Hand-over note after my visit to an automation house that sells ready-to-run welding cells to small fabricating shops.

They want a six-axis MIG/MAG welding robot arm, delivered on its own pedestal with wire spool, feeder and torch. Their customers weld frames and boxes in short runs. On the present machines the torch cable catches on the fixtures and wears out first.

**Work**
- 6 kg at the tool flange; 1,400 mm reach from the base axis to the wrist centre.
- Sweep of at least 300° about the base. Torch tilts at least 90° either way from straight ahead and turns 180° each way.
- Base, shoulder and elbow at least 140°/s, wrist axes at least 250°/s.
- Returns to a point within ±0.1 mm.
- Jobs lie on tables 750 to 900 mm high.
- Two shifts a day, among spatter and grinding dust. It must still know its position after a holiday shutdown.

**What it meets**
- Floor: M20 anchors on a 380 mm square.
- Their cabinet: 220 V, 3.5 kW, two size 24B plugs.
- Torch mount: Ø45 H7 register, six M4 on Ø64, a Ø4 pin.
- Made-up torch cable: Ø18, with Ø19 ferrules and a 3 mm sensor lead beside it.
- Welding supply: 350 A at 60% duty through 70 mm² cable, with shielding gas.
- Wire: 1.2 mm, on 15 kg spools of Ø300 by 103, bore 52.

**Limits**
- At most 320 kg complete with a full spool, for the small hoists in these shops.
- 200 a year. Works cost at most €12,000, without cabinet and welding source.

Processes and suppliers are open.

---

The worst case is the arm stretched out level with 6 kg and the torch on it. The second is a crash into an end stop at full speed. The third is slow: nine leads twisted at the base, two shifts a day.

**Reach, and where the heavy things sit**

The shoulder axis J2 lies 150 mm ahead of the base axis and 425 above the mounting face. The lower arm is 570 long. The forearm's line runs 195 above J3, with the wrist centre 655 forward. That gives 150 + 570 + √(195² + 655²) = 1,403 mm. A 450 mm pedestal puts J2 at 875, within the range of table heights.

The 195 rise has a purpose. The feeder's shelf lies 4 above the top of the J3 ring, whose radius is 79, and the wire runs 112 above the shelf: 79 + 4 + 112 = 195. So wire and torch cable run straight from a feeder behind the elbow into the forearm.

The spool could ride on the elbow too, which shortens the conduit. But 15.65 kg there costs 15.65 × 9.81 × 0.57 = 88 N m at J2. It goes on the turret, with a long conduit loop. The feeder stays on the elbow, behind J3. It is at welding voltage, so it stands on laminate with bushed screws.

**A torch cable that cannot snag**

Slinging the cable over the forearm is cheap, but it is the very complaint. I take it through J4, a forked forearm and J6. Ferrule and sensor lead need 19 + 3 = 22 mm, so the J6 sleeve has a bore of 25 and the J4 sleeve 30. The cable bows up between the fork's beams, which gives the slack that J5 needs.

A J6 motor on the wrist would stand beside the cable and make the wrist bulky. Both wrist motors therefore lie across the forearm's hump. J5 has a belt and a flat strain wave reducer. J6 has a belt, mitre gears on the J5 axis, spur gears and a hollow strain wave reducer. The gears come before the 50:1 stage, so their backlash is divided by 50 at the flange.

**What each axis needs and gets**

- **J1** lifts nothing. I estimate 65 kg m² at full stretch; the rated 490 N m brings that to 259°/s in about 0.6 s. The motor stands beside the axis, because the centre belongs to the leads: 105/35 teeth × 32.5 = 97.5:1. The reducer's main bearings carry the arm.
- **J2** holds about 520 N m at full stretch, an estimate. The motor gives 6.4 × 121 × 0.8 = 620 N m and its brake 8 × 121 = 968. The reducer is rated at 412 for life and 1,029 at start and stop. A larger one costs money and mass, and welding is mostly done with the arm bent. But the brief asks for 6 kg at full reach, so J2 must get a reducer of about this ratio rated well above 520 N m for life, and probably wider seats in turret and arm. A wider flange also pushes the J2 stops outwards, as they clear the present one by only about 3 mm.
- **J3** holds about 167 N m, also an estimate, which is its whole rating. Its brake gives 3.8 × 81 = 308. Its load, and then J2's, must be worked out again from the final masses, and their reducers chosen to suit.
- **J4 and J5**: 6 kg centred 100 mm beyond the flange, so 255 from the J5 axis, is 15 N m; the torch adds about 3 and the wrist about 4. That makes 22. J4 is rated at 51. At J5 a reducer of 50:1 would be rated at 21, just too little, so J5 has the same size at 80:1, which catalogues rate at about 29. It fits the same seat and weighs no more, and at 294°/s its motor turns 294/6 × 80 × 28/20 = 5,488 of 6,000 rpm.
- **J6** is rated at 13 N m. Its motor brings 0.64 × 18/20 × 48/26 = 1.06 N m to the reducer. The rated load takes 13/50 = 0.26 and drag perhaps 0.65, so little is left in continuous duty. The reducer's maker must confirm the drag; if it is above 0.8, J6 needs a stronger motor.

**Castings for 200 a year**

The links are hollow, with bearing seats, cable rooms and lugs. Die-casting tools would not pay at this volume, and billets would mostly become chips. Sand castings, milled at the fits, serve the cost aim. So do laser-cut covers and stock belts, motors and reducers.

The base is grey iron. Turret and lower arm are ductile iron, because the J2 crash load, the largest, enters both through cast lugs. Elbow, forearm and wrist are A356-T6: a kilogram 1.25 m from J2 costs 12 N m there. The forearm's belt covers are cast aluminium too, against spatter.

The lower arm stands on one side only. An arm on both sides would be stiffer, but needs a second bearing bored in line at each joint. Mine is a closed box with 6 mm walls, about 180 wide midway, bowed back from the work.

**Stops**

J2 and J3 end on polyurethane bumpers. I estimate 34 kN on one at J2; at 116 mm radius that is 3.9 kN m. The pedestal's column, 240 square with an 8 mm wall, sees 3.9 kN m / 556 cm³ = 7 MPa. The cast lugs and the J1 reducer's main bearings take that crash too. Neither is worked out yet, and both must be before release.

At J1 a steel dog meets a padded stop. Peak torque gives 1,225 / 0.168 = 7.3 kN, 18.5 mm below the dog's shoulder. Its stem of 22 by 20 sees 84 MPa. A crash at full speed brings ½ × 65 × 4.52² = 660 J, too much for the pads; then the stem is meant to bend before a screw or a casting breaks, which is to be tested. Dog and stop lie in milled slots, which spare their screws the shear.

**170° of twist, each way**

From the underside of the base deck to the clip in the turret there are only 143 mm. Leads gripped at both would twist by 170° / 0.143 m = 1,190°/m. Robot-grade cable allows 360. So the leads first go down into the hollow pedestal, to clips on a steel hanger, and rise from there through the J1 tube. The free run is 522 mm, or 326°/m. The welding lead and the gas hose bend off a little sooner and see about 332. All nine must be bought for ±360°/m.

From the turret, a sleeved harness crosses J2 and climbs inside the lower arm. It is gripped only near the top, so that its bend spreads over the whole length. The welding cable does the same outside, loose in two wide saddles and held by the top one. The J5 and J6 leads cross J4 as a rolling loop. A lithium pack on the base keeps the encoders counting, and the board beside it takes a fresh pack before the old one comes out.

**Building and servicing it**

The turret is lowered onto the base with the J1 reducer in it, and bolted from below. On an open stand the leads are drawn through and clipped. Hanger and loop then go down through the pedestal's window, and the base is bolted on. J1 motor, J2 drive, lower arm, elbow, forearm and wrist follow. Shims set the mitre gears. The belts are tensioned at slotted motor plates, then the harness is gripped at its length marks and the covers are closed.

J1 to J3, the J6 gears and the mitre gears have grease inlets and outlets. Each axis has Ø4 pin holes on both sides of its joint for resetting zero. The price of the long J1 leads is that the robot must be lifted 450 mm to leave its pedestal.

**Check against the brief**

- Reach: met, 1,403 mm.
- 6 kg at that reach: missed as continuous duty. J2 holds about 520 N m against a life rating of 412, and J3 has no margin. Life in ordinary welding is to be tested.
- Base sweep: met, 340°. Tilt: met, 105° up and 130° down. Torch turn: met, 220° each way.
- Speeds: to be tested under load. The motors turn fast enough for 259°/s at J1, 160 at J2, 296 at J3, 294 at J4 and J5 and 427 at J6. J6 is the tightest, at 5,956 of 6,000 rpm with J5 moving too.
- ±0.1 mm: to be tested.
- Table height: met. With the torch pointing down on a 900 mm table, the wrist centre stands 470 above J2 and still reaches 1.3 m from the base axis.
- Two shifts: to be tested, above all the J1 leads at 332 of 360°/m, the harness at J2, and the torch cable, which J4 and J6 together can twist by 370° over some 0.8 m. That is 463°/m, too much even for robot-grade cable. So the controller keeps the two together within 360 × 0.8 = 288°, which still leaves J4 108° with the torch turned 180°. The torch cable's maker must confirm that it takes 360°/m too; if it takes less, the limit comes down.
- Dust and spatter: covers and shaft seals are there; to be tested.
- Position after shutdown: provided for by the battery, whose 4.8 Ah last 48,000 h at 0.1 mA; to be tested.
- Anchors, plugs, torch mount, torch cable, wire and spool: met, by their given sizes.
- 350 A: the 70 mm² lead runs to the turret's socket; heating in the column is to be tested. The Ø17 cable from there to the feeder holds the gas way too, and its copper section has still to be fixed for this current.
- Shielding gas: led to the torch by hose and valve; its flow is to be tested.
- 220 V: met. 3.5 kW: the motors add up to 5.8 kW but do not all peak together. The draw of the hardest cycle must be worked out, then tested; if it passes 3.5 kW, the controller has to limit the accelerations.
- Mass: met by estimate. The pieces come to 277 kg, cables and hoses to about 7. That is 284 of 320, which leaves 36 for heavier reducers; to be weighed.
- €12,000: not costed; I need suppliers' prices for that before release. Sand castings, laser-cut covers and stock drives serve it; the larger J2 reducer works against it.

The model below still has the small reducers at J2 and J3. I won't release it until these two are settled, because the castings are bored to fit them. The twist limit can wait until the controller is set up, but not until the first weld.

design.py (build123d, millimetres) builds the pieces and their assembly, and ends with product, the parts list, where each made piece names the folder of its shop programs. Its other words: bodies: what moves as one, the first standing still; joins: how the copies of a body hold; joints: a tree, each at 0 in the pose drawn; couples: gears, screws, belts and cables; cables: drawn only; order: each copy with the way it comes from, and how far; show: about six seconds of the product at work; stands: false if it is held, hung or bolted down; mounted: what a wall, door or bench holds; yearly: how many are made in a year; spec: the ratings, loads, sizes and flows of such a product; drives: what moves each axis; tools: tool points with their payload; tolerances: datums, sizes and fits that matter, by piece. Part 1 of 6:

FILE: design.py
"""Six-axis hollow-wrist arc welding robot, 6 kg at 1400 reach, on its pedestal, with spool, feeder and torch."""

import math
from collections import namedtuple
from functools import cache

from build123d import *


# A face is named by the way it looks ("-Y"). Places on it are (y, z) on X faces, (x, z) on Y faces and (x, y) on Z faces.
Flat = namedtuple("Flat", "note face level top box radius", defaults=[0])  # milled from top down to level; with a radius it has walls
Seat = namedtuple("Seat", "note face level top at d cored mouth", defaults=[0, None])  # a round recess; a fit has a lead-in at its mouth
Holes = namedtuple("Holes", "note face level points d depth tap sink pitch ream cone", defaults=[False, None, None, False, 0])  # sink: a counterbore; with no d, only that. cone: a countersink
Groove = namedtuple("Groove", "note face level at bore")  # for an O-ring of this bore, in a face
Servo = namedtuple("Servo", "frame length pilot spigot pcd screw flange shaft shoulder reach key end_screw")
Reducer = namedtuple("Reducer", "body length setback flange flange_from flange_to bolts bolt output out_bolts out_bolt bore")
Hollow = namedtuple("Hollow", "tube end depth pilot bolts bolt")  # a hollow input; depth: of its end under the output face
Wave = namedtuple("Wave", "size torque shaft end depth bolts bolt register")  # the hollow shaft of a strain wave unit, and the register in its output face
Gland = namedtuple("Gland", "at thread across bore cable")
Belt = namedtuple("Belt", "driver driven teeth")
Gear = namedtuple("Gear", "module teeth backlash")
Bearing = namedtuple("Bearing", "bore outside width")
Stop = namedtuple("Stop", "radius angle half overrun lug")  # of the bumpers; of the arm's lug from +x; from there to a bumper's face; past the range; a fixed lug's thickness, inside and outside
Clip = namedtuple("Clip", "bundle band sheet liner screw")  # a rubber-lined P-clip
Blank = namedtuple("Blank", "thickness outline holes windows bends", defaults=[(), (), ()])  # bends: (middle of the bend along x, angle)


def polar(r, angle, at=(0, 0)):
    return at[0] + r * math.cos(math.radians(angle)), at[1] + r * math.sin(math.radians(angle))


def ring(pcd, count, start=0.0, at=(0, 0)):
    return [polar(pcd / 2, start + 360 * k / count, at) for k in range(count)]


def turned_by(points, angle, at=(0, 0)):
    c, s = math.cos(math.radians(angle)), math.sin(math.radians(angle))
    return [(at[0] + c * u - s * v, at[1] + s * u + c * v, *rest) for u, v, *rest in points]


def grid(us, vs):
    return [(u, v) for u in us for v in vs]


def rounds(*corners):
    """An outline is a list of circles (u, v, r) that a band runs round anticlockwise; r is negative where it is hollow.
    This gives the circles that fillet a polygon's corners (u, v, r)."""
    circles = []
    for (a, b, c) in zip(corners[-1:] + corners[:-1], corners, corners[1:] + corners[:1]):
        come, go = math.atan2(b[1] - a[1], b[0] - a[0]), math.atan2(c[1] - b[1], c[0] - b[0])
        turn = (go - come + math.pi) % math.tau - math.pi
        r = math.copysign(b[2], turn)
        circles.append((*polar(r / math.cos(turn / 2), math.degrees(come + turn / 2) + 90, b), r))
    return circles


def box_outline(u0, v0, u1, v1, r):
    return rounds((u0, v0, r), (u1, v0, r), (u1, v1, r), (u0, v1, r))


def belt_centres(belt):
    """The centre distance at which a stock belt is taut."""
    r1, r2 = (n * BELT_PITCH / math.tau for n in belt[:2])
    c = belt.teeth * BELT_PITCH / 2
    for _ in range(20):
        a = math.asin((r1 - r2) / c)
        c = (belt.teeth * BELT_PITCH - r1 * (math.pi + 2 * a) - r2 * (math.pi - 2 * a)) / (2 * math.cos(a))
    return c


def zero_hole(axis, face, level, at, depth=6):
    """Each axis has one on both sides of its joint. At its zero, a straight edge lies on two pins that are put into them."""
    return Holes(f"for the {axis} zero pin", face, level, [at], ZERO_D, depth, ream=True)


def port(note, face, level, at, depth):
    return Holes(note, face, level, [at], PLUG_D, depth, True, pitch=PLUG_PITCH)


def clip_height(clip):
    """Of the bundle's axis over the face that the clip is screwed to."""
    return clip.bundle / 2 + clip.liner + clip.sheet


def clip_reach(clip):
    """From the bundle's axis to the screw."""
    return clip.bundle / 2 + CLIP_REACH


def allowance(angle, t):
    """The length of flat that a bend with an inside radius of one thickness takes."""
    return math.radians(abs(angle)) * t * (1 + K_FACTOR)


def deduction(angle, t):
    """How much shorter that is than the way round the sharp corner, in the middle of the sheet."""
    return 3 * t * math.tan(math.radians(angle) / 2) - allowance(angle, t)


# ---- Axes
PEDESTAL_H = 450
J2_X, J2_Z = 150, 425
ARM_L = 570
ELBOW_RISE = 195
FOREARM_L = 655
RANGES = {"J1": (-170, 170), "J2": (-42, 155), "J3": (-80, 80), "J4": (-150, 150), "J5": (-195, 40), "J6": (-220, 220)}  # for the torch cable, the controller also keeps J4 - J6 within 288 either way

# ---- Shop practice
DRAFT = 1.1  # cast faces lean by this much
STOCK = 3  # on cast faces that are machined
# The foundry solution-treats and ages elbow housing, forearm and wrist housing to T6 before they are milled.
LEAD_IN = 0.5
SHAFT_PRESS, HOUSING_PRESS = 0.012, 0.01  # of the seats of small bearings
PIN_PRESS = 0.02  # the holes of the stop pins are reamed this much under size
ZERO_D = 4
KEY_PLAY, FLOAT = 0.3, 0.5  # beside a stop in its slot; at each side of a bearing ring that slides
K_FACTOR = 0.38
DRILL_POINT = 140
PITCH = {3: 0.5, 4: 0.7, 5: 0.8, 6: 1, 8: 1.25, 10: 1.5, 12: 1.75, 16: 2}
CLEARANCE = {3: 3.4, 4: 4.5, 5: 5.5, 6: 6.6, 8: 9, 10: 11, 12: 13.5, 16: 18}
CAP_HEAD = {3: (5.5, 2.5), 4: (7, 3), 5: (8.5, 4), 6: (10, 5), 8: (13, 6), 10: (16, 8), 12: (18, 10), 16: (24, 14)}  # ISO 4762: head, key
BUTTON_HEAD = {3: (5.7, 1.65, 2), 4: (7.6, 2.2, 2.5), 5: (9.5, 2.75, 3), 6: (10.5, 3.3, 4)}  # ISO 7380: head, height, key
COUNTERSUNK_HEAD = 2.24  # ISO 10642, in thread diameters
WASHER = {4: (12, 1), 6: (12, 1.6), 8: (16, 1.6), 16: (30, 3)}  # ISO 7093 for M4, ISO 7089 above
KEY_RISE = {2: 0.8, 3: 1.2, 5: 2, 6: 2.5}  # DIN 6885: how far a key stands out of its shaft
PLUG_D, PLUG_PITCH, PLUG_L = 10, 1, 8  # DIN 906
CLINCH_HOLE, CLINCH_NUT = 8.7, (11, 4, 0.9)  # self-clinching nut M6: body, height, shank

# ---- Drives, seals and bearings, all
SERVO_2KW = Servo(130, 132, 110, 5, 145, 8, 12, 22, 7, 37, 6, 8)
SERVO_1KW = Servo(80, 150, 70, 3, 90, 6, 8, 19, 7, 35, 6, 6)
SERVO_400W = Servo(60, 132, 50, 3, 70, 4, 7, 14, 11.5, 24, 5, 5)
SERVO_200W = SERVO_400W._replace(length=112)
SERVO_SPLIT = (0.55, 0.77)  # where brake and encoder begin, as parts of the length
ENCODER_D = 0.62  # as a part of the frame
J2_OUT_BOLTS = [(s * x, z) for s in (-1, 1) for x, z in ((38, -28), (40, 0), (38, 28))]
J3_OUT_BOLTS = turned_by([*grid((-32, 32), (-10.5, 10.5)), (0, 34), (0, -34)], -18)
J1_REDUCER = Reducer(182, 68, 5, 222, 24, 44, ring(204, 8, 22.5), 10, 160, ring(130, 8, 22.5), 10, 62)
J2_REDUCER = Reducer(160, 70, 5, 190, 20, 40, ring(175, 12, 15), 8, 128, J2_OUT_BOLTS, 12, 20)
J3_REDUCER = Reducer(122, 65, 5, 145, 20, 40, ring(134, 12, 15), 6, 100, J3_OUT_BOLTS, 10, 20)
J4_REDUCER = Reducer(115, 57.5, 1, 147, 14, 25, ring(132, 12, 15), 5, 97, ring(72, 6), 5, 36)  # hollow strain wave unit, size 32
J5_REDUCER = Reducer(74, 31, 3, 92, 23, 30, ring(83, 8, 22.5), 3, 62, ring(52, 4, 45), 5, 0)
J6_REDUCER = Reducer(90, 48.5, 1, 115, 12, 21, ring(102, 12, 15), 4, 76, ring(57, 6), 4, 29)  # hollow strain wave unit, size 25
REDUCTION = {"J1": 32.5, "J2": 121, "J3": 81, "J4": 50, "J5": 80, "J6": 50}
J1_INPUT = Hollow(76, 90, 77, 68, ring(79, 6), 5)
J4_INPUT = Wave(32, 76, 44, 54, 64.5, ring(45, 6), 4, 56)
J6_INPUT = Wave(25, 39, 35, 42, 54.5, ring(35.5, 6), 3, 48)
REGISTER_L, WAVE_PROUD = 3, 1
J1_PASSAGE = ((0, 50), 8)  # spent grease leaves through the carrier
FACE_RINGS = {"J1": 150, "J2": 115, "J3": 85}  # bores of the O-rings on the output faces
J5_ROOM, J5_INPUT_D = ((36, 16),), 10
INPUT_PILOT_L, INPUT_END_T, RUNNING_GAP = 3, 10, 0.3
INPUT_GEAR_D, INPUT_PINION_D, INPUT_SLEEVE_L, INPUT_GEAR_L = 35, 18, 34, 55
O_RING_CORD, O_RING_GROOVE, O_RING_DEPTH = 2.5, (3.3, 2), 8
J1_PINION, J1_GEAR = Gear(1.5, 35, 0.08), Gear(1.5, 105, 0.08)
J6_PINION, J6_GEAR = Gear(1, 26, 0.06), Gear(1, 48, 0.06)
MITRE = Gear(1, 18, 0.12)
MITRE_FACE, MITRE_BORE, MITRE_HUB, MITRE_SHAFT = 3.6, 6, 14, 8
MITRE_FRONT, MITRE_PIN_Z, MITRE_HEAD, MITRE_SHOULDER = 7, 12, 14, 15  # from the apex
MITRE_PIN_D, MITRE_PIN_L, MITRE_PIN_WALL = 2, 10, 0.4  # ISO 8752
MITRE_PIN_HOLE = Holes("cross pin", "+Y", MITRE_BORE / 2, [(0, MITRE_PIN_Z)], MITRE_PIN_D, MITRE_BORE + 1)
BELT_PITCH, BELT_W, BELT_BACK, BELT_LAND = 5, 9, 1.2, 0.6  # HTD 5M
BELT_TOOTH = ((0.6, 1.9), (1.3, 0.9), (1.4, 0))
GROOVE_W, GROOVE_DEPTH = 3, 2.2
PULLEY_W, PULLEY_FLANGE = 13, 1.2
END_PLATES = {5: Blank(4, [(0, 0, 11)]), 4: Blank(3, [(0, 0, 9)]), 3: Blank(3, [(0, 0, 8)])}  # by their screw; they clamp the keyed wheels of J4, J5 and J6
END_PLATE_HOLES = {d: Holes("screw", "+Z", plate.thickness, [(0, 0)], CLEARANCE[d], plate.thickness + 1, cone=COUNTERSUNK_HEAD * d) for d, plate in END_PLATES.items()}
J4_BELT, J5_BELT, J6_BELT = Belt(36, 54, 95), Belt(20, 28, 150), Belt(20, 18, 116)
J1_SEAL, INPUT_SEAL, J4_SEAL, J6_SEAL, CROSS_SEAL = Bearing(60, 80, 8), Bearing(35, 52, 7), Bearing(100, 120, 12), Bearing(28, 40, 7), Bearing(10, 14, 3)
J4_BEARING, J5_BEARING = Bearing(100, 125, 13), Bearing(30, 42, 7)
BEARING_688, BEARING_608 = Bearing(8, 16, 5), Bearing(8, 22, 7)
SPRING_688, SPRING_608 = (15.6, 12.8, 0.2, 0.9), (21.6, 17.8, 0.3, 1.2)  # wave washers: outside, inside, sheet, working height
WRIST_PIN, WRIST_SLEEVE = (10, 24), (16, 9)  # the stops of J4 and J5: diameter, length
J1_CLIP, J4_CLIP = Clip(28, 15, 1, 1.8, 6), Clip(16, 12, 0.8, 1.5, 5)
CLIP_REACH, CLIP_GAPE = 9, 0.1  # from the bundle to the screw; between the legs

# ---- Pedestal
COLUMN_W, COLUMN_WALL, COLUMN_R, PLATE_T, FACED_T = 240, 8, 16, 20, 19.5
COLUMN_L = PEDESTAL_H - PLATE_T - FACED_T
PLATE_CHAMFER = 0.5  # on all the laser-cut edges of both plates
FOOT_BOLTS = grid((-150, 150), (-150, 150))
CORNER_HOLES, DOWEL_D, DOWEL_L = grid((-167, 167), (-166, 166)), 8, 24
FOOT_DOWELS, DIAMOND_LAND = CORNER_HOLES[::2], 2  # one is round and one a diamond
TOP_WINDOW = box_outline(-104, -75, 104, 75, 20)  # the J1 leads go down through it on their hanger
TOP_PLATE = Blank(PLATE_T, box_outline(-176, -176, 176, 176, 8), (), [TOP_WINDOW])  # the seat of the base is ground after welding
TOP_PLATE_CUTS = [Holes("foot bolts", "+Z", FACED_T, FOOT_BOLTS, 16, FACED_T + 4, True), Holes("dowels", "+Z", FACED_T, FOOT_DOWELS, DOWEL_D, FACED_T + 2, ream=True)]
TOP_PLATE_CUTS += [Holes("their mouths under the plate", "-Z", 0, points, d, 1, cone=cone) for points, d, cone in ((FOOT_BOLTS, 14, 17), (FOOT_DOWELS, DOWEL_D - 0.2, DOWEL_D + 1))]
FLOOR_PLATE = Blank(PLATE_T, box_outline(-230, -230, 230, 230, 20), [(*p, 22) for p in grid((-190, 190), (-190, 190))])
GUSSET = Blank(10, rounds((12, 0, 1), (95, 0, 1), (95, 15, 3), (15, 140, 3), (0, 140, 1), (0, 12, 1)))

# ---- Base: z from the mounting face
DRUM_R, DRUM_H, BASE_WALL = 157, 139, 7.5
FOOT = rounds((176, 176, 8), (118, 176, 8), (88, 112, 8), (112, 88, 8), (176, 118, 8))
FOOT_H, FOOT_SEAT, FOOT_RIB_H, FOOT_RIB_W = 21, 19, 56, 10
FOOT_RIB = ((125, 171), (101, 114))  # from the foot's edge to the drum
BOX_X, BOX_HALF, BOX_FLOOR, BOX_TOP = -272, 120, 8, 143
BOX_SIDE = rounds((-290, -10, 1), (-80, -10, 1), (-80, 98, 1), (-190, 98, 12), (-217, 130, 12), (-290, 130, 1))
BOX_HEAD = box_outline(BOX_X - 5, -94, -184, 94, 8)
BOX_ROOM = rounds((-258, BOX_FLOOR, 4), (-140, BOX_FLOOR, 4), (-140, 90, 4), (-194, 90, 8), (-221, 122, 8), (-258, 122, 4))
BOX_MOUTH, BOX_HATCH = box_outline(-100, BOX_FLOOR + 1, 100, 112, 6), box_outline(-254, -76, -201, 76, 6)
DECK_LOW, DECK_TOP, DECK_BOSS_R = 38, 48, 88
J1_FACE_Z = 54
J1_TUBE_COLLAR, J1_TUBE_BORE, J1_TUBE_L = (66, 3.8), 52, 126
J1_TUBE_SEAT = 4  # deeper than the collar, so that the carrier bears on the deck alone; the tube's O-ring keeps it from turning
J1_TUBE_LAND, J1_TUBE_RING_Z = (J1_REDUCER.bore - 0.2, 19), 10  # here an O-ring seals the tube in the carrier
J1_TUBE_GROOVE = (J1_REDUCER.bore - 2 * O_RING_GROOVE[1], *[J1_TUBE_RING_Z + side * O_RING_GROOVE[0] / 2 for side in (-1, 1)])
STOP_X, STOP_T, STOP_HEAD, STOP_FOOT, STOP_Z = 156, 20, 8, 40, (62, 98, 112)  # half widths of head and foot; heights of foot, shoulder and head
STOP_BOLTS, STOP_PAD, STOP_RIB = grid((-26, 26), [80]), (163, 52), (126, 12)  # the foot lies in a slot of the pad, and ribs back its screws
BUFFER, BUFFER_Z = (20, 12, 8), 106
OUTLET_Z, OUTLET_RIB = 46, box_outline(-10, 70, 10, DRUM_R - 4, 3)
J1_OUTLET = [port("J1 grease outlet", "+Y", DRUM_R, (0, OUTLET_Z), 11), Holes("its passage", "+Y", DRUM_R - 14, [(0, OUTLET_Z)], 8, DRUM_R - 12 - J1_PASSAGE[0][1])]
BASE_ZERO = zero_hole("J1", "+Y", DRUM_R - 2, (0, 125), 9)
CONNECTOR_BOLTS = grid((-105, 105), (14, 66, 118))
LID_BOLTS = grid((-260, -232), (-83, 83))
DRAINS = Holes("drains of the drum; the fixture holds by them", "-Z", DECK_LOW, ring(230, 8, 22.5), 6.6, 12)
EARTH_AT, LUG_T, LUG_L, LUG_BARREL = (-222, -42), 1, 26.5, (6.7, 13.5)  # the earth screw and its ring terminal
# The seven electric leads cross J1 as a bundle, the welding lead and the gas hose as a pair beside it. Both go from a clip under the deck down into the column, to a clip at the hanger's end.
# From there up to the turret's clips they lie singly, slack and greased, and twist over more than 500. All nine are robot grades for a torsion of 360 degrees a metre each way.
BUNDLE_Y, PAIR_Y, BASE_CLIP_X = -11, 40, -126
DROP_X, BIGHT_Z, HANGER_CLIP_Y, HANGER_CLIP_Z = -66, -404, 18, -350  # where the leads turn down, where they swing round, and where their twist begins
BUNDLE_TURN_X, GAS_TURN, WELD_TURN = -85, (-87, 32), (-94, 54)  # they come down far enough from the hanger's clips for their bends
SLACK_Z, SLACK_SPREAD = -170, 2.3  # at this height they bow out so many times as far from the axis as in the hanger's clips
HANGER_T, HANGER_HALF, HANGER_END = 5, 20, (52, 12)  # sheet, half width; half width of the end that carries the clips, and its length below them
HANGER_X, HANGER_TOE, HANGER_SEAT, HANGER_BOLTS = 80, 124, 36, grid([112], (-10, 10))  # its leg stands clear of the twisting leads
HANGER_PAD = (box_outline(94, -27, 131, 27, 12), 33)  # under the deck; the hanger's foot lies in a pocket of it
HANGER_KNEE_Z, HANGER_SLANT = HANGER_CLIP_Z + 14, 45  # just over the clips it slants away from the leads
HANGER_OFFSET = HANGER_X - clip_height(J1_CLIP)
HANGER_KNEE = HANGER_KNEE_Z - HANGER_CLIP_Z - deduction(HANGER_SLANT, HANGER_T) / 2
HANGER_HIP = HANGER_KNEE + HANGER_OFFSET / math.sin(math.radians(HANGER_SLANT)) - deduction(HANGER_SLANT, HANGER_T)
HANGER_LEG = HANGER_SEAT - HANGER_T / 2 - HANGER_KNEE_Z - HANGER_OFFSET / math.tan(math.radians(HANGER_SLANT))
HANGER_HEEL = HANGER_HIP + HANGER_LEG - (deduction(HANGER_SLANT, HANGER_T) + deduction(90, HANGER_T)) / 2
HANGER_SHIFT = HANGER_HEEL - deduction(90, HANGER_T) / 2 - HANGER_X - HANGER_T / 2  # from x on the foot to x in the flat
HANGER_EDGE = [(-HANGER_END[1], -HANGER_END[0], 5), (HANGER_KNEE + 20, -HANGER_END[0], 10), (HANGER_HIP - 25, -HANGER_HALF, 10), (HANGER_SHIFT + HANGER_TOE, -HANGER_HALF, 10)]
HANGER = Blank(HANGER_T, rounds(*HANGER_EDGE, *[(u, -v, r) for u, v, r in HANGER_EDGE[::-1]]), [(HANGER_SHIFT + x, y, CLEARANCE[6]) for x, y in HANGER_BOLTS], (),
               [(HANGER_HEEL, 90), (HANGER_KNEE, HANGER_SLANT), (HANGER_HIP, -HANGER_SLANT)])
HANGER_CUTS = [Holes("clip screws", "-Z", 0, ring(2 * (HANGER_CLIP_Y + clip_reach(J1_CLIP)), 2, 90), J1_CLIP.screw, HANGER_T + 2, True)]
BASE_CUTS = [
    Flat("mounting face", "-Z", 0, -STOCK, (-282, -182, 182, 182)),
    Seat("seat of the carrier screws", "-Z", DECK_LOW + 2, DECK_LOW, (0, 0), 152, 54),
    Holes("carrier screws", "-Z", DECK_LOW + 2, J1_REDUCER.out_bolts, CLEARANCE[10], 22),
    Holes("foot bolts", "-Z", 0, FOOT_BOLTS, CLEARANCE[16], FOOT_H + 1),
    Holes("dowels", "-Z", 0, CORNER_HOLES, DOWEL_D, FOOT_H + 2, ream=True),
    Holes("earth screw", "-Z", 0, [EARTH_AT], 6, BOX_FLOOR + 3, True),
    Holes("clip screws", "-Z", DECK_LOW, [(BASE_CLIP_X, y - clip_reach(J1_CLIP)) for y in (BUNDLE_Y, PAIR_Y)], J1_CLIP.screw, DECK_TOP - DECK_LOW + 2, True),
    Flat("pocket of the hanger", "-Z", HANGER_SEAT, HANGER_PAD[1], (HANGER_X, -HANGER_HALF - KEY_PLAY, HANGER_TOE + KEY_PLAY, HANGER_HALF + KEY_PLAY), 10),
    Holes("hanger screws", "-Z", HANGER_SEAT, HANGER_BOLTS, 6, DECK_TOP - HANGER_SEAT + 2, True),
    Seat("deck face", "+Z", J1_FACE_Z + 3, J1_FACE_Z + 3 + STOCK, (0, 0), 184, 148),
    Seat("register of the J1 carrier", "+Z", J1_FACE_Z, J1_FACE_Z + 3 + STOCK, (0, 0), J1_REDUCER.output, 54, J1_FACE_Z + 3),
    Seat("seat of the cable tube", "+Z", J1_FACE_Z - J1_TUBE_SEAT, J1_FACE_Z, (0, 0), J1_TUBE_COLLAR[0], 54, J1_FACE_Z),
    Groove("groove of the carrier's O-ring", "+Z", J1_FACE_Z, (0, 0), FACE_RINGS["J1"]),
    Holes("way to the grease outlet", "+Z", J1_FACE_Z, [J1_PASSAGE[0]], 6, J1_FACE_Z - OUTLET_Z),
    *[Seat("spot face", "+Z", FOOT_SEAT, FOOT_H, p, 32) for p in FOOT_BOLTS],
    Flat("seat of the lid", "+Z", BOX_TOP, BOX_TOP + STOCK, (-282, -98, -180, 98)),
    Holes("lid screws", "+Z", BOX_TOP, LID_BOLTS, 5, 9, True),
    Flat("seat of the connector plate", "-X", BOX_X, BOX_X - 6, (-124, -5, 124, 150)),
    Holes("connector plate screws", "-X", BOX_X, CONNECTOR_BOLTS, 5, 9, True),
    Flat("slot of the stop", "+X", STOP_X, STOP_PAD[0], (-STOP_FOOT - KEY_PLAY, STOP_Z[0] - 11, STOP_FOOT + KEY_PLAY, STOP_Z[2] + 1), 10),
    Holes("stop screws", "+X", STOP_X, STOP_BOLTS, 12, 20, True),
]
SOCKET_Z, SOCKET_CUT, SOCKET_BOLTS = (30, 84), (112, 35), grid((-65, 65), (-16, 16))  # size 24B heavy-duty connector
HOOD_L, HOOD_W, SOCKET_H, HOOD_H, SOCKET_FLANGE, HOOD_GLAND = 120, 43, 29, 74, (140, 4), (52, 34, 34)
LATCHES, LATCH_Z = (-46, 46), 14
GAS_GLAND, WELD_GLAND, GLAND_PITCH = Gland((86, 40), 20, 25, 14, 12), Gland((86, 92), 25, 29, 17, 16), 1.5  # the welding lead is of 70 mm2
GLANDS = (GAS_GLAND, WELD_GLAND)
CONNECTOR_PLATE = Blank(4, box_outline(-112, 2, 112, 127, 5), [(*p, CLEARANCE[5]) for p in CONNECTOR_BOLTS],
                        [box_outline(-SOCKET_CUT[0] / 2, z - SOCKET_CUT[1] / 2, SOCKET_CUT[0] / 2, z + SOCKET_CUT[1] / 2, 2) for z in SOCKET_Z])
CONNECTOR_PLATE_CUTS = [Holes("socket screws", "+Z", 4, [(u, v + z) for z in SOCKET_Z for u, v in SOCKET_BOLTS], 4, 6, True),
                        *[Holes("gland", "+Z", 4, [(-gland.at[0], gland.at[1])], gland.thread, 7, True, pitch=GLAND_PITCH) for gland in GLANDS]]
LID = Blank(3, box_outline(-267, -90, -188, 90, 6), [(*p, CLEARANCE[5]) for p in LID_BOLTS])
BATTERY_X, CELL_Y, CELL_D, CELL_L = -227.5, -42, 14.5, 50  # a pack of two ER14505 cells
BOARD_Y, BOARD_SIZE, BOARD_T, BOARD_BOLTS, STANDOFF_H = 32, (48, 72), 1.6, grid((-19, 19), (-31, 31)), 8
BOARD_HOLE, BOARD_INLETS, BOARD_OUTLETS = 3.2, grid((-8, 6), [24]), grid((-8, 6), [-24])
PAD_SIZE, PAD_T, PAD_SQUEEZED = (30, 14), 4.5, 3  # foam that presses the pack into its strap
STRAP_T, STRAP_W, STRAP_FOOT = 0.8, 20, 13
STRAP_HALF = CELL_D + 0.4
STRAP_LEG = CELL_D + PAD_SQUEEZED - 3 * STRAP_T
STRAP_BEND = allowance(90, STRAP_T)
STRAP_KNEE = STRAP_HALF - STRAP_T + STRAP_BEND / 2
STRAP_HEEL = STRAP_KNEE + STRAP_BEND + STRAP_LEG
STRAP_END = STRAP_HEEL + STRAP_BEND / 2 + STRAP_FOOT
STRAP_BOLT = STRAP_HALF + 2 * STRAP_T + STRAP_FOOT - 5
STRAP = Blank(STRAP_T, box_outline(-STRAP_END, -STRAP_W / 2, STRAP_END, STRAP_W / 2, 2), [(s * (STRAP_END - 5), 0, CLEARANCE[3]) for s in (-1, 1)], (),
              [(-STRAP_HEEL, -90), (STRAP_HEEL, -90), (-STRAP_KNEE, 90), (STRAP_KNEE, 90)])
STRAP_BOLTS = [(BATTERY_X, CELL_Y + s * STRAP_BOLT) for s in (-1, 1)]
STANDOFFS = [(BATTERY_X + u, BOARD_Y + v) for u, v in BOARD_BOLTS]
LID_CUTS = [Holes("strap and standoffs", "+Z", 3, STRAP_BOLTS + STANDOFFS, 3, 5, True)]
J1_TUBE = [(J1_TUBE_BORE / 2, 0, 1.5), (J1_TUBE_COLLAR[0] / 2 - 0.02, 0, 0.5), (J1_TUBE_COLLAR[0] / 2 - 0.02, J1_TUBE_COLLAR[1]), (J1_TUBE_LAND[0] / 2, J1_TUBE_COLLAR[1]),
           (J1_TUBE_LAND[0] / 2, J1_TUBE_GROOVE[1]), (J1_TUBE_GROOVE[0] / 2, J1_TUBE_GROOVE[1]), (J1_TUBE_GROOVE[0] / 2, J1_TUBE_GROOVE[2]), (J1_TUBE_LAND[0] / 2, J1_TUBE_GROOVE[2]),
           (J1_TUBE_LAND[0] / 2, J1_TUBE_LAND[1] - 3), (J1_SEAL.bore / 2, J1_TUBE_LAND[1]), (J1_SEAL.bore / 2, J1_TUBE_L, 1), (J1_TUBE_BORE / 2, J1_TUBE_L, 1.5)]
STOP = Blank(STOP_T, rounds((-STOP_FOOT, STOP_Z[0], 2), (STOP_FOOT, STOP_Z[0], 2), (STOP_FOOT, STOP_Z[1], 2), (STOP_HEAD, STOP_Z[1], 2), (STOP_HEAD, STOP_Z[2], 1), (-STOP_HEAD, STOP_Z[2], 1),
                            (-STOP_HEAD, STOP_Z[1], 2), (-STOP_FOOT, STOP_Z[1], 2)))
STOP_CUTS = [Holes("screws", "+Z", STOP_T, STOP_BOLTS, CLEARANCE[12], STOP_T + 1, sink=(20, 12))]

# ---- Turret: z from the mounting face
DISC_R, DISC_Z, TURRET_WALL = 178, (143, 168), 8
HUB_R, HUB_Z = 114, J1_FACE_Z + J1_REDUCER.flange_to
J1_MOTOR_X = -J1_GEAR.module * (J1_GEAR.teeth + J1_PINION.teeth) / 2
J1_MOTOR_Z, J1_PAD_HALF, TURRET_FLOOR, GEAR_ROOM_Z, LOBE_R, LOBE_Z = 168, 60, 165, 149, 37, 110
ROOF_LOW, ROOF_HIGH, ROOF_STOCK, RAMP_X = 272, 295, 5, -72
TURRET_SIDE = rounds((-220, 158, 8), (58, 158, 8), (138, 220, 8), (138, 269, 8), (64, ROOF_HIGH + ROOF_STOCK, 12), (RAMP_X + 30, ROOF_HIGH + ROOF_STOCK, 10), (RAMP_X + 5, ROOF_LOW + ROOF_STOCK, 6),
                     (-220, ROOF_LOW + ROOF_STOCK, 6))
TURRET_ROOM = rounds((-211, 160, 8), (52, 160, 8), (130, 223, 8), (130, 264, 8), (67, ROOF_HIGH - 5, 8), (RAMP_X + 31, ROOF_HIGH - 5, 8), (RAMP_X + 6, ROOF_LOW - 6, 6), (-211, ROOF_LOW - 6, 8))
SIDE_Y, SOCKET_Y, POST_Y = -168, -84, 112
TURRET_PLAN = rounds((-240, SOCKET_Y, 9), (-128, SOCKET_Y, 6), (-108, -106, 6), (-107, SIDE_Y - STOCK, 9), (160, SIDE_Y - STOCK, 9), (160, 30, 9), (52, 48, 6), (50, POST_Y, 12), (-104, POST_Y, 12), (-126, 98, 12), (-240, 82, 9))
TURRET_HATCH = rounds((-202, -74, 10), (-26, -74, 10), (-26, -48, 6), (14, -48, 10), (14, 76, 10), (-202, 76, 10))
SIDE_COVER_EDGE = rounds((-104, 166, 4), (58, 166, 16), (133, 223, 16), (133, 265, 16), (67, 293, 16), (-44, 293, 16), (-70, 268, 4), (-104, 268, 4))
SIDE_HATCH = rounds((-91, 178, 8), (54, 178, 8), (121, 229, 8), (121, 257, 8), (64, 281, 8), (-39, 281, 8), (-65, 256, 8), (-91, 256, 8))
SIDE_BOLTS = [(-97, 173), (54, 172), (127, 228), (30, 287), (-40, 287), (-97, 261)]
GROMMET_AT, GROMMET_TILT, GROMMET_NECK, SLEEVE_D = (88, -143, 282.3), 23, 38, 28
GROMMET_LEAN = 20  # its bore leads the harness outwards, clear of the arm's hub
NECK_SIDE = rounds((22, 160, 10), (143, 160, 10), (198, 322, 200), (232, 385, 10), (150, 430, 10), (62, 385, 10), (50, 350, 60), (22, 298, 20))
NECK_Y = (-56, 48)
J2_RING_R = 104
OUTPUT_Y, RING_Y, MOTOR_Y, RING_FLOOR_Y = -95, -55, 2, -22  # alike at J2 and J3
# At J2 and at J3 a cast lug on the arm carries two polyurethane bumpers, which meet cast lugs on turret and elbow. One takes 200 J in 14 of its 40, at 34 kN.
STOPS = {"J2": Stop(116, 74, 27, 1, (44, 12)), "J3": Stop(93, -94, 43, 2, (42, 16))}
BUMPER, BUMPER_STUD, BUMPER_Y = (35, 40), (8, 10), -78  # diameter, length
BUMPER_HOLE = Holes("stud of a bumper", "+Z", 0, [(0, 0)], BUMPER_STUD[0], BUMPER_STUD[1] + 2, True)
ARM_LUG_Y, LUG_BACKING_Y, RING_LUG_Y = -60, -120, -94  # where the lugs end
LUG_TONGUES = ((46, 78), (42, 50))  # inside the arm they tie each lug to its hub: radius at the lug and at the hub
OVERRUN_RELIEF = turned_by(box_outline(-60, 0, 60, 70, 28), -58, (122, 252))  # the turret's shoulder makes room for the arm while a bumper is squeezed
OVERRUN_LAYERS = ((-152, 22), (-131, 0.5), (-95, 0), (-76, 22))  # y, and how much shallower it is there
J2_AT = (J2_X, J2_Z)
TOP_COVER_BOLTS = ([(-211, -45), (-211, 50)], [(-92, -86), (-92, 92)], [(0, -62), (0, 92)])
SOCKET_AT, SOCKET_PLATE_BOLTS = (-176, 218), grid((-207, -145), (185, 251))
POST_AT, POST_LEAN, POST_SECTION, POST_L = (14, 222), 12, (45, 30, 3), 214
POST_HOLES = (18, 58)
POST_CUTS = [Holes("ways for the screws", "+Y", POST_SECTION[1] / 2, grid([0], POST_HOLES), 15, 6), Holes("screws", "-Y", -POST_SECTION[1] / 2, grid([0], POST_HOLES), CLEARANCE[8], 6)]
POST_BOLTS = [polar(s, 90 + POST_LEAN, POST_AT) for s in POST_HOLES]
DOG_X, DOG_Z, DOG_BOLTS, DOG_PAD = -168, 140, (-24, 24), (135, 50)  # the dog lies in a slot of a pad: its face and half width
DOG_HALF, DOG_FLANGE, DOG_STEM, DOG_H = 35, 15, 11, 39
CLOCKING_D = 48  # bored with the reducer's seat; the motor's side is set up true to it
MOTOR_THREAD = {8: 15, 6: 13.5}  # depth by screw: 4 of wall or more stays between the drill's point and the grease room


def joint_cuts(at, reducer, servo, ring_r):
    """What J2 and J3 need of their housing: the reducer's seat on the near side, the motor's on the far side."""
    return [
        Seat("seat of the reducer", "-Y", RING_Y, RING_Y - STOCK, at, reducer.flange + 4, reducer.body - 2 * STOCK),
        Seat("bore of the reducer", "-Y", RING_FLOOR_Y - 1, RING_Y, at, reducer.body, reducer.body - 2 * STOCK, RING_Y),
        Seat("clocking bore", "-Y", MOTOR_Y - 8, RING_FLOOR_Y, at, CLOCKING_D, 44),
        Holes("reducer screws", "-Y", RING_Y, turned_by(reducer.bolts, 0, at), reducer.bolt, 2.25 * reducer.bolt, True),
        Seat("seat of the motor", "+Y", MOTOR_Y, MOTOR_Y + STOCK, at, 2 * ring_r, 44),
        Seat("pilot of the motor", "+Y", MOTOR_Y - 6, MOTOR_Y, at, servo.pilot, 44, MOTOR_Y),
        Seat("seat of the seal", "+Y", MOTOR_Y - 7 - INPUT_SEAL.width, MOTOR_Y - 6, at, INPUT_SEAL.outside, 44, MOTOR_Y - 6),
        Holes("motor screws", "+Y", MOTOR_Y, ring(servo.pcd, 4, 45, at), servo.screw, MOTOR_THREAD[servo.screw], True),
    ]


J2_RELIEF_R, J3_RELIEF_R = 96, 60
J1_PLUG, J1_PLUG_Z = (-16, 52), TURRET_FLOOR - 2
J2_INLET = port("J2 grease inlet", "+Z", J2_Z + J2_RING_R, (J2_X, RING_FLOOR_Y + 2), 29)
TURRET_ZERO = zero_hole("J2", "+X", J2_X + J2_RING_R, (-45, J2_Z))
J1_PILOT_Z = J1_MOTOR_Z - SERVO_2KW.spigot - O_RING_GROOVE[1]  # an O-ring lies under the motor's spigot
ROOF_BOSS = (22, 12)
INNER_WALL_Y, HOLDER_Z, HOLDER_BOLTS, WELD_CLIP_AT = POST_Y - TURRET_WALL - 0.5, 190, (15, 31), (-74, 218)
HOLDER_SEAT = clip_height(J1_CLIP)
CLIP_HOLDER = Blank(12, rounds((HOLDER_SEAT, -43, 1), (30, -43, 3), (40, -10, 10), (40, 40, 10), (37, INNER_WALL_Y, 1), (8, INNER_WALL_Y, 1), (8, 94, 3), (26, 60, 10), (26, 6, 4), (HOLDER_SEAT, -4, 4)))
CLIP_HOLDER_CUTS = [Holes("screws", "+Y", INNER_WALL_Y, grid(HOLDER_BOLTS, [CLIP_HOLDER.thickness / 2]), 5, 13, True),
                    Holes("clip screw", "-X", HOLDER_SEAT, [(BUNDLE_Y - clip_reach(J1_CLIP), CLIP_HOLDER.thickness / 2)], J1_CLIP.screw, 19, True)]
TRANSPORT_HOLES = Holes("for the fixture and the transport bracket", "+Z", DISC_Z[1], [polar(160, a) for a in (35, 75, 105)], 8, DISC_Z[1] - DISC_Z[0] + 2, True)
TURRET_CUTS = [
    Seat("seat of the J1 reducer", "-Z", HUB_Z, HUB_Z - 6, (0, 0), 2 * HUB_R + 4, J1_REDUCER.body - 2 * STOCK),
    Seat("bore of the J1 reducer", "-Z", HUB_Z + 26, HUB_Z, (0, 0), J1_REDUCER.body, 164, HUB_Z),
    Seat("face at the J1 seal", "-Z", GEAR_ROOM_Z + 1, GEAR_ROOM_Z - 1, (0, 0), 92, 66),
    Seat("seat of the J1 seal", "-Z", GEAR_ROOM_Z + 1 + J1_SEAL.width, GEAR_ROOM_Z + 1, (0, 0), J1_SEAL.outside, 66, GEAR_ROOM_Z + 1),
    Holes("J1 reducer screws", "-Z", HUB_Z, J1_REDUCER.bolts, 10, 18, True),
    Flat("slot of the dog", "-Z", DOG_Z, DOG_PAD[0], (DOG_X - 21, -DOG_HALF - KEY_PLAY, DOG_X + 21, DOG_HALF + KEY_PLAY), 10),
    Holes("dog screws", "-Z", DOG_Z, grid([DOG_X], DOG_BOLTS), 10, 17.5, True),
    Flat("lower seat of the top cover", "+Z", ROOF_LOW, ROOF_LOW + ROOF_STOCK, (-226, -175, RAMP_X + 2, 120)),
    Flat("upper seat of the top cover", "+Z", ROOF_HIGH, ROOF_HIGH + ROOF_STOCK, (-56, -175, 19, 120)),
    Flat("seat of the J1 motor", "+Z", J1_MOTOR_Z, J1_MOTOR_Z + STOCK, (J1_MOTOR_X - J1_PAD_HALF, -J1_PAD_HALF, J1_MOTOR_X + J1_PAD_HALF, J1_PAD_HALF), 10),
    Seat("pilot of the J1 motor", "+Z", J1_PILOT_Z, J1_MOTOR_Z, (J1_MOTOR_X, 0), SERVO_2KW.pilot, 60, J1_MOTOR_Z),
    Holes("J1 motor screws", "+Z", J1_MOTOR_Z, ring(SERVO_2KW.pcd, 4, 45, (J1_MOTOR_X, 0)), 8, 10.5, True),
    Seat("seat of the grease plug", "+Z", J1_PLUG_Z, TURRET_FLOOR, J1_PLUG, 18),
    port("J1 grease inlet", "+Z", J1_PLUG_Z, J1_PLUG, 17),
    Holes("rear cover screws", "+Z", ROOF_LOW, TOP_COVER_BOLTS[0], 5, 10, True),
    Holes("middle cover screws", "+Z", ROOF_LOW, TOP_COVER_BOLTS[1], 8, ROOF_BOSS[1] + 3, True),
    Holes("front cover screws", "+Z", ROOF_HIGH, TOP_COVER_BOLTS[2], 5, 10, True),
    *joint_cuts(J2_AT, J2_REDUCER, SERVO_2KW, J2_RELIEF_R - 1),
    Flat("notch in the disc", "-Y", SIDE_Y - STOCK, -DISC_R, (-70, 163, 70, 182)),  # the cutter runs out here
    Flat("seat of the side cover", "-Y", SIDE_Y, SIDE_Y - STOCK, (-112, 163, 140, 304)),
    Holes("side cover screws", "-Y", SIDE_Y, SIDE_BOLTS, 4, 9, True),
    Holes("socket plate screws", "-Y", SOCKET_Y, SOCKET_PLATE_BOLTS, 4, 10, True),
    Holes("way to the welding socket", "-Y", SOCKET_Y, [SOCKET_AT], 25, 10),
    Holes("post screws", "+Y", POST_Y, POST_BOLTS, 8, 14, True),
    Holes("clip holder screws", "+Y", POST_Y, grid(HOLDER_BOLTS, [HOLDER_Z]), CLEARANCE[5], TURRET_WALL + 2),
    Holes("clip screw", "+Y", POST_Y, [polar(clip_reach(J1_CLIP), 90, WELD_CLIP_AT)], J1_CLIP.screw, TURRET_WALL + 3, True),
    Holes("for the transport lock", "-Y", -DISC_R, [(0, 155)], 6, 10, True),
    zero_hole("J1", "+Y", DISC_R, (0, 155)),
]
DOG = Blank(20, rounds((-DOG_STEM, -DOG_H, 2), (DOG_STEM, -DOG_H, 2), (DOG_STEM, -DOG_FLANGE, 3), (DOG_HALF, -DOG_FLANGE, 2), (DOG_HALF, 0, 1), (-DOG_HALF, 0, 1), (-DOG_HALF, -DOG_FLANGE, 2),
                       (-DOG_STEM, -DOG_FLANGE, 3)))  # in a crash its stem bends before a screw or a casting breaks
DOG_CUTS = [Holes("screws", "+Y", 0, grid(DOG_BOLTS, [DOG.thickness / 2]), CLEARANCE[10], DOG_FLANGE + 1)]
COVER_T = 3
RAMP_BEND = allowance(45, COVER_T)
RAMP_FOOT = RAMP_X - 8
RAMP_L = (ROOF_HIGH - ROOF_LOW) * math.sqrt(2) - 3 * COVER_T * math.tan(math.pi / 8)
RAMP_GAIN = 2 * RAMP_BEND + RAMP_L - (ROOF_HIGH - ROOF_LOW) - 3 * COVER_T * math.tan(math.pi / 8)  # how much longer the flat is than the cover
TOP_COVER = Blank(
    COVER_T, rounds((-219, -83, 5), (-118, -83, 4), (-104, -98, 5), (18 + RAMP_GAIN, -98, 5), (18 + RAMP_GAIN, -56, 4), (6 + RAMP_GAIN, -42, 2), (-148, -42, 8), (-148, 72, 8),
                    (18 + RAMP_GAIN, 72, 3), (18 + RAMP_GAIN, 108, 5), (-102, 108, 8), (-126, 96, 8), (-219, 83, 5)),
    [(x + RAMP_GAIN * (x > RAMP_X), y, CLEARANCE[size] + 0.5) for points, size in zip(TOP_COVER_BOLTS, (5, 8, 5)) for x, y in points], (),
    [(RAMP_FOOT + RAMP_BEND / 2, 45), (RAMP_FOOT + 1.5 * RAMP_BEND + RAMP_L, -45)])
TOP_COVER_BASE = (-180, 0)

SHROUD_SIDE, SHROUD_Y, SHROUD_R, SHROUD_WALL = rounds((-147, 230, 18), (12, 230, 18), (12, 318, 30), (-70, 314, 150), (-147, 284, 18)), (-41, 71), 14, 2.5
SHROUD_FLANGES = {ROOF_LOW: box_outline(-160, 30, -88, 75, 6), ROOF_HIGH: box_outline(-48, -47, 0, 75, 4)}  # an elastic sealant bonds them under the cover
SHROUD_NOTCH = box_outline(-9, 45, 30, 90, 6)  # for the J2 leads
SHROUD_HEM = rounds((-170, 220, 1), (30, 220, 1), (30, ROOF_HIGH - 3, 1), (RAMP_X + 20, ROOF_HIGH - 3, 1), (RAMP_X - 4, ROOF_LOW - 2, 1), (-170, ROOF_LOW - 2, 1))
SADDLE_PITCH, SADDLE_W, SADDLE_T, WELD_CABLE_D = 40, 16, 1.5, 17
SADDLE_BORE, WIDE_SADDLE_BORE = 16, 25  # the top saddle grips the welding cable; in the two beside J2 it slides and leans, so that it bends over its whole length
SIDE_SADDLE = ((91, 250), -23)
SIDE_NUTS = ring(SADDLE_PITCH, 2, SIDE_SADDLE[1], SIDE_SADDLE[0])
SIDE_COVER = Blank(COVER_T, SIDE_COVER_EDGE, [*[(*p, CLEARANCE[4]) for p in SIDE_BOLTS], *[(*p, CLINCH_HOLE) for p in SIDE_NUTS]])
WELD_PLUG_L, WELD_FLANGE_T = 33, 3
WELD_SOCKET_BOLTS = turned_by(grid((-15, 15), (-24, 24)), 0, SOCKET_AT)
SOCKET_PLATE = Blank(4, box_outline(-215, 177, -137, 259, 3), [(*SOCKET_AT, 24), *[(*p, CLEARANCE[4]) for p in SOCKET_PLATE_BOLTS]])
SOCKET_PLATE_CUTS = [Holes("socket screws", "+Z", SOCKET_PLATE.thickness, WELD_SOCKET_BOLTS, 3, 6, True)]
J1_GEAR_W, J1_PINION_W, J1_PINION_L, J1_PINION_HUB = 14, 16, 31, 38
J1_PINION_BLANK = [(SERVO_2KW.shaft / 2 + 0.01, 0, LEAD_IN), (J1_PINION.module * (J1_PINION.teeth / 2 + 1), 0), (J1_PINION.module * (J1_PINION.teeth / 2 + 1), J1_PINION_W), (J1_PINION_HUB / 2, J1_PINION_W),
                   (J1_PINION_HUB / 2, J1_PINION_L, 1), (SERVO_2KW.shaft / 2 + 0.01, J1_PINION_L, LEAD_IN)]
END_PLATE = Blank(4, [(0, 0, 16)], [(0, 0, CLEARANCE[8])])  # holds the pinion on the motor's shaft
J1_GEAR_BLANK = [(J1_INPUT.pilot / 2 + 0.01, 0, LEAD_IN), (J1_GEAR.module * (J1_GEAR.teeth / 2 + 1), 0), (J1_GEAR.module * (J1_GEAR.teeth / 2 + 1), J1_GEAR_W), (J1_INPUT.pilot / 2 + 0.01, J1_GEAR_W, LEAD_IN)]
J1_GEAR_CUTS = [Holes("screws", "+Z", J1_GEAR_W, J1_INPUT.bolts, CLEARANCE[5], J1_GEAR_W + 1, sink=(9, 5))]

# ---- Spool carrier, on the turret
SPOOL_AT, SPOOL_Y, SPOOL_D, SPOOL_W, SPOOL_DRUM, SPOOL_BORE, COIL_D = (-71, 456), 150, 300, 103, 192, 52, 282
WIRE_LEAVES = 228  # where on the coil, in degrees from +x
HUB_END = SPOOL_Y - POST_Y + SPOOL_W + 12
BRACKET_T, SPOOL_PLATE_TILT = 5, 14
BRACKET_BEND = allowance(90, BRACKET_T)
SPOOL_PLATE_KNEE = 50 - 2 * BRACKET_T + BRACKET_BEND / 2
SPOOL_PLATE = Blank(BRACKET_T, box_outline(-SPOOL_PLATE_KNEE - 22, -58, SPOOL_PLATE_KNEE + 22, 58, 3), [(0, 0, CLEARANCE[10]), *[(*p, 7) for p in ring(60, 4, 45)]], (),
                    [(-SPOOL_PLATE_KNEE, 90), (SPOOL_PLATE_KNEE, 90)])
GUIDE_AT, GUIDE_ANGLE, GUIDE_HOLE, GUIDE_BORE = (-305, 488), 143, (88, 0), 12.5
GUIDE_ARM_BASE = (-100, -60)
GUIDE_ARM = Blank(BRACKET_T, rounds((-161, -134, 3), (-8, -62, 6), (20, -62, 6), (108, -20, 5), (108, 22, 5), (-8, 22, 6), (-194, -66, 3)), [(*GUIDE_HOLE, GUIDE_BORE)], (), [(0, -90)])

# ---- Lower arm: from the J2 axis
ARM_EDGE = [(0, 0, 101), (749, 345, -698), (0, ARM_L, 79), (872, 225, 1000)]
ARM_CROWN_ENDS, ARM_CROWN_SIDES = [(-8, 0, 49), (2, ARM_L, 42)], (-1400, 950)
ARM_BACK_Y, ARM_PART_Y, ARM_EAVE_Y, ARM_CROWN_Y, ARM_WALL = -98, -106, -134, -168, 6
ARM_FACE_Y, RECESS_Y, BOSS_Y = OUTPUT_Y + 3, -112, -124
ARM_RECESSES = ([(0, 0, 89), (48, 40, 30), (-55, 12, 35)], [(0, ARM_L, 64), (-51, ARM_L - 17, 14), (42, ARM_L - 41, 15)])
ARM_BOSS_R, ARM_PAD_R = (60, 46), (72, 57)
ARM_ROOM_ENDS = rounds((-160, 36, 5), (160, 112, 5), (160, 478, 5), (-160, 558, 5))
ARM_THROAT = box_outline(-62, -180, 30, -123, 8)  # the harness's way from recess to recess
THROAT_EDGE_R = 2  # at J2 the harness slides and leans in the throat, over round edges, so that it bends from the grommet up to the yoke
ARM_CROWN_R, ARM_EAVE_R = 20, 16
SADDLE_PADS, SADDLE_PAD_SIZE, SADDLE_PAD_Y = (((-18, 88), 14), ((-13, 508), -14)), (84, 22), ARM_CROWN_Y - 3
YOKE_PITCH, YOKE_Y, YOKE_LEG, YOKE_GAP, YOKE_BACK = 62, -159, 9, SLEEVE_D - 1, 6  # the top pad's outer screws draw a yoke onto the harness inside the arm
PAD_BOLTS, YOKE_BOLTS = [ring(YOKE_PITCH, 2, tilt, at) for at, tilt in SADDLE_PADS]
YOKE_IN, YOKE_OUT = (YOKE_PITCH - YOKE_LEG) / 2, (YOKE_PITCH + YOKE_LEG) / 2
YOKE = Blank(10, rounds((-YOKE_OUT, 0, 1), (-YOKE_IN, 0, 1), (-YOKE_IN, YOKE_GAP, 6), (YOKE_IN, YOKE_GAP, 6), (YOKE_IN, 0, 1), (YOKE_OUT, 0, 1), (YOKE_OUT, YOKE_GAP + YOKE_BACK, 5),
                        (-YOKE_OUT, YOKE_GAP + YOKE_BACK, 5)))
YOKE_CUTS = [Holes("screws", "-Y", 0, grid((-YOKE_PITCH / 2, YOKE_PITCH / 2), [YOKE.thickness / 2]), 5, 11, True)]
ARM_HUBS, ARM_RELIEF = [(0, 0), (0, ARM_L)], (44, -104)  # a cast recess in each hub: diameter, floor
JACK_HOLES = Holes("for the fixture, and for jack screws; set screws shut them", "-Y", BOSS_Y, [p for hub in ARM_HUBS for p in ring(26, 3, 90, hub)], 8, ARM_RELIEF[1] - BOSS_Y + 3, True)
ARM_OUTLETS = Holes("grease outlets of J2 and J3", "-Y", BOSS_Y, ARM_HUBS, PLUG_D, ARM_RELIEF[1] - BOSS_Y + 2, True, pitch=PLUG_PITCH)
ARM_ZEROS = [zero_hole("J2", "+X", ARM_EDGE[0][2], (ARM_PART_Y, 0)), zero_hole("J3", "-X", -ARM_EDGE[2][2] - 2, (ARM_PART_Y, ARM_L), 8)]
ARM_EARTH_AT, ARM_EARTH_Y = (0, 48), BOSS_Y + 1
ARM_CUTS = [
    *[Seat("face at the reducer", "+Y", ARM_FACE_Y, ARM_FACE_Y + STOCK + 1, hub, 2 * r + 2, ARM_RELIEF[0]) for hub, r in zip(ARM_HUBS, ARM_PAD_R)],
    *[Seat("register of the reducer's output", "+Y", OUTPUT_Y, ARM_FACE_Y, hub, unit.output, ARM_RELIEF[0], ARM_FACE_Y) for hub, unit in zip(ARM_HUBS, (J2_REDUCER, J3_REDUCER))],
    *[Groove("groove of the output's O-ring", "+Y", OUTPUT_Y, hub, FACE_RINGS[axis]) for hub, axis in zip(ARM_HUBS, ("J2", "J3"))],
    Flat("bare seat of the earth lug", "-Y", ARM_EARTH_Y, BOSS_Y, (-11, ARM_EARTH_AT[1] - LUG_L - 3, 11, ARM_EARTH_AT[1] + 10), 10),
    Holes("earth screw", "-Y", ARM_EARTH_Y, [ARM_EARTH_AT], 6, 11, True),
    Holes("J2 output screws", "-Y", BOSS_Y, J2_OUT_BOLTS, CLEARANCE[12], OUTPUT_Y - BOSS_Y + 1, sink=(20, 7)),
    Holes("J3 output screws", "-Y", BOSS_Y, turned_by(J3_OUT_BOLTS, 0, (0, ARM_L)), CLEARANCE[10], OUTPUT_Y - BOSS_Y + 1, sink=(17.5, 7)),
    Holes("saddle screws", "-Y", SADDLE_PAD_Y, [p for at, tilt in SADDLE_PADS for p in ring(SADDLE_PITCH, 2, tilt, at)], 6, YOKE_Y - SADDLE_PAD_Y + 2.5, True),
    Holes("spare threads of the lower pad; screws shut them", "-Y", SADDLE_PAD_Y, PAD_BOLTS, 5, YOKE_Y - SADDLE_PAD_Y + 2.5, True),
    Holes("yoke screws", "-Y", SADDLE_PAD_Y, YOKE_BOLTS, CLEARANCE[5], YOKE_Y - SADDLE_PAD_Y + 1),
]

# ---- Elbow and forearm: from the J4 line, above the J3 axis
J3_AT, J3_RING_R = (0, -ELBOW_RISE), 79
BARREL_R, BARREL_X, CHAMBER_R, CHAMBER_X = 82, (42, 237), 75, (123, 208)
J4_FACE_X, J4_WALL_X, J4_PLATE_X, J4_BELT_X, J4_BEARING_X = 125, 111, 77, 59, 217
J4_MOTOR_Y = belt_centres(J4_BELT)
BELT_CASE = rounds((-86, -48, 8), (-46, -85, 8), (0, -86, 60), (32, -85, 30), (173, -55, 12), (173, 55, 12), (32, 85, 30), (0, 86, 60), (-30, 84, 8), (-63, 62, 8), (-86, 12, 8))
BELT_CASE_PLAN = rounds((38, -95, 1), (106, -95, 1), (108, 0, 1), (106, 78, 4), (88, 96, 8), (86, 180, 1), (39.5, 180, 1), (36, 0, 1))
BELT_ROOM = [(0, 0, 76), (150, -32, 15), (150, 32, 15)]
BELT_COVER_BOLTS = [(-79, -42), (-43, -78), (34, -78), (166, -48), (166, 48), (34, 78), (-59, 58)]
J4_PLATE_BOLTS = grid((-20, 20), (-38.5, 38.5))
ELBOW_NECK = rounds((44, -259, 10), (228, -86, 10), (215, -30, 10), (60, -30, 10), (46, -96, 30), (12, -122, 20), (-10, -200, 10))
ELBOW_NECK_Y, ELBOW_WALL, ELBOW_PORT, PORT_BORE = (-47, 36), 7, ((120, -125), 40), 27
TRAY_Z, SHELF_X, SHELF_Y = -112, (-80, 24), (-52, 46)
TRAY_BOLTS = grid((-62, -30), (-26, 26))
ELBOW_COVER_EDGE = rounds((104, 17, 8), (143, -78, 8), (160, -123, 8), (191, -123, 8), (218, -96, 8), (218, 70, 8), (104, 70, 8))
ELBOW_WINDOW = rounds((125, 0, 6), (167, -108, 6), (186, -108, 6), (205, -90, 6), (205, 57, 6), (125, 57, 6))
ELBOW_COVER_Y = -100
ELBOW_COVER_BOLTS = [(111, 63), (211, 63), (211, -92), (176, -116), (111, 19)]
TOP_BOSSES, ZERO_MARK, CASE_RIB = ((66, 20, 98), (136, 26, 93)), box_outline(221, -16, 236.5, 11, 2), box_outline(42, -7, 106, 8, 2)  # bosses: x, diameter, top
ZERO_PLATE, ZERO_LINE = Blank(0.8, box_outline(-5, -12, 5, 12, 1)), ((-4.5, 0), (4.5, 0))  # its line faces one that is scribed on the next link when the zeros are set
ZERO_PLATES = [(-BARREL_R - 3, (230.5, -2.5)), (-50, (90, -ELBOW_RISE - 5))]  # of J4 and J3: y of the pad, place
J3_INLET = port("J3 grease inlet", "+Y", MOTOR_Y, polar(51, 180, J3_AT), 27)
ELBOW_ZERO = zero_hole("J3", "-X", SHELF_X[0], (-30, J3_AT[1]), 7)
J4_HOLES = Holes("J4 reducer screws", "-X", J4_WALL_X, J4_REDUCER.bolts, J4_REDUCER.bolt, 10.5, True)
SEAL_RING_D, SEAL_RING_T, SEAL_RING_BOLTS = 156, 8, ring(141, 6)
ELBOW_CUTS = [
    *joint_cuts(J3_AT, J3_REDUCER, SERVO_1KW, J3_RELIEF_R - 1),
    J3_INLET,
    zero_hole("J4", "+Y", BARREL_R, (228, 0)),
    Flat("seat of the elbow cover", "-Y", ELBOW_COVER_Y, ELBOW_COVER_Y - STOCK, (98, -130, 224, 76)),
    Holes("elbow cover screws", "-Y", ELBOW_COVER_Y, ELBOW_COVER_BOLTS, 4, 9, True),
    Flat("seat of the belt cover", "-X", BARREL_X[0], BARREL_X[0] - 6, (-92, -90, 178, 90)),
    Seat("seat of the J4 reducer", "-X", J4_WALL_X, J4_WALL_X - STOCK, (0, 0), 149, J4_REDUCER.body - 2 * STOCK),
    Seat("bore of the J4 reducer", "-X", J4_FACE_X + 2, J4_WALL_X, (0, 0), J4_REDUCER.body, J4_REDUCER.body - 2 * STOCK, J4_WALL_X),  # only its flange bears: nose and output stand clear of the stop's lug
    Flat("seat of the J4 motor plate", "-X", J4_PLATE_X, J4_PLATE_X - STOCK, (J4_MOTOR_Y - 38, -46, J4_MOTOR_Y + 38, 46), 14),
    Holes("motor plate screws", "-X", J4_PLATE_X, turned_by(J4_PLATE_BOLTS, 0, (J4_MOTOR_Y, 0)), 4, 12.5, True),
    Holes("belt cover screws", "-X", BARREL_X[0], BELT_COVER_BOLTS, 4, 9, True),
    Seat("seat of the seal ring", "+X", BARREL_X[1], BARREL_X[1] + 5, (0, 0), 2 * BARREL_R + 4, 116),
    Seat("bore of the J4 bearing", "+X", J4_BEARING_X - FLOAT, BARREL_X[1], (0, 0), J4_BEARING.outside, 116, BARREL_X[1]),
    Holes("seal ring screws", "+X", BARREL_X[1], SEAL_RING_BOLTS, 4, 10, True),
    Flat("seat of the tray", "+Z", TRAY_Z, TRAY_Z + STOCK, (-86, -60, -10, 54)),
    Holes("tray screws", "+Z", TRAY_Z, TRAY_BOLTS, 8, 15, True),
]
HOOD_AT, HOOD_ANGLE, HOOD_R, HOOD_REACH, HOOD_RISE, HOOD_WALL = (165, -35), 203, 35, 32, 40, 3
HOOD_BOLTS = [(20, -29), (20, 29), (-29, 0)]
ELBOW_COVER = Blank(COVER_T, ELBOW_COVER_EDGE, [(*HOOD_AT, 42), *[(*p, CLEARANCE[4]) for p in ELBOW_COVER_BOLTS]])
ELBOW_COVER_CUTS = [Holes("hood screws", "+Z", COVER_T, turned_by(HOOD_BOLTS, HOOD_ANGLE, HOOD_AT), 3, 5, True)]
SLEEVE_BOLTS, J4_SLEEVE_OD, J4_SLEEVE_BORE, J4_SLEEVE_L = ring(48, 4, 45), 34, 30, 100
BELT_COVER = Blank(4, BELT_CASE, [(0, 0, J4_SLEEVE_OD + 0.4), *[(*p, CLEARANCE[4]) for p in BELT_COVER_BOLTS]])
BELT_COVER_CUTS = [Holes("sleeve screws", "+Z", 4, SLEEVE_BOLTS, 4, 6, True)]
J4_SLEEVE = [(J4_SLEEVE_BORE / 2, -5, 1.5), (30, -5, 0.5), (30, 0), (J4_SLEEVE_OD / 2, 0), (J4_SLEEVE_OD / 2, J4_SLEEVE_L, 0.5), (J4_SLEEVE_BORE / 2, J4_SLEEVE_L, 0.5)]
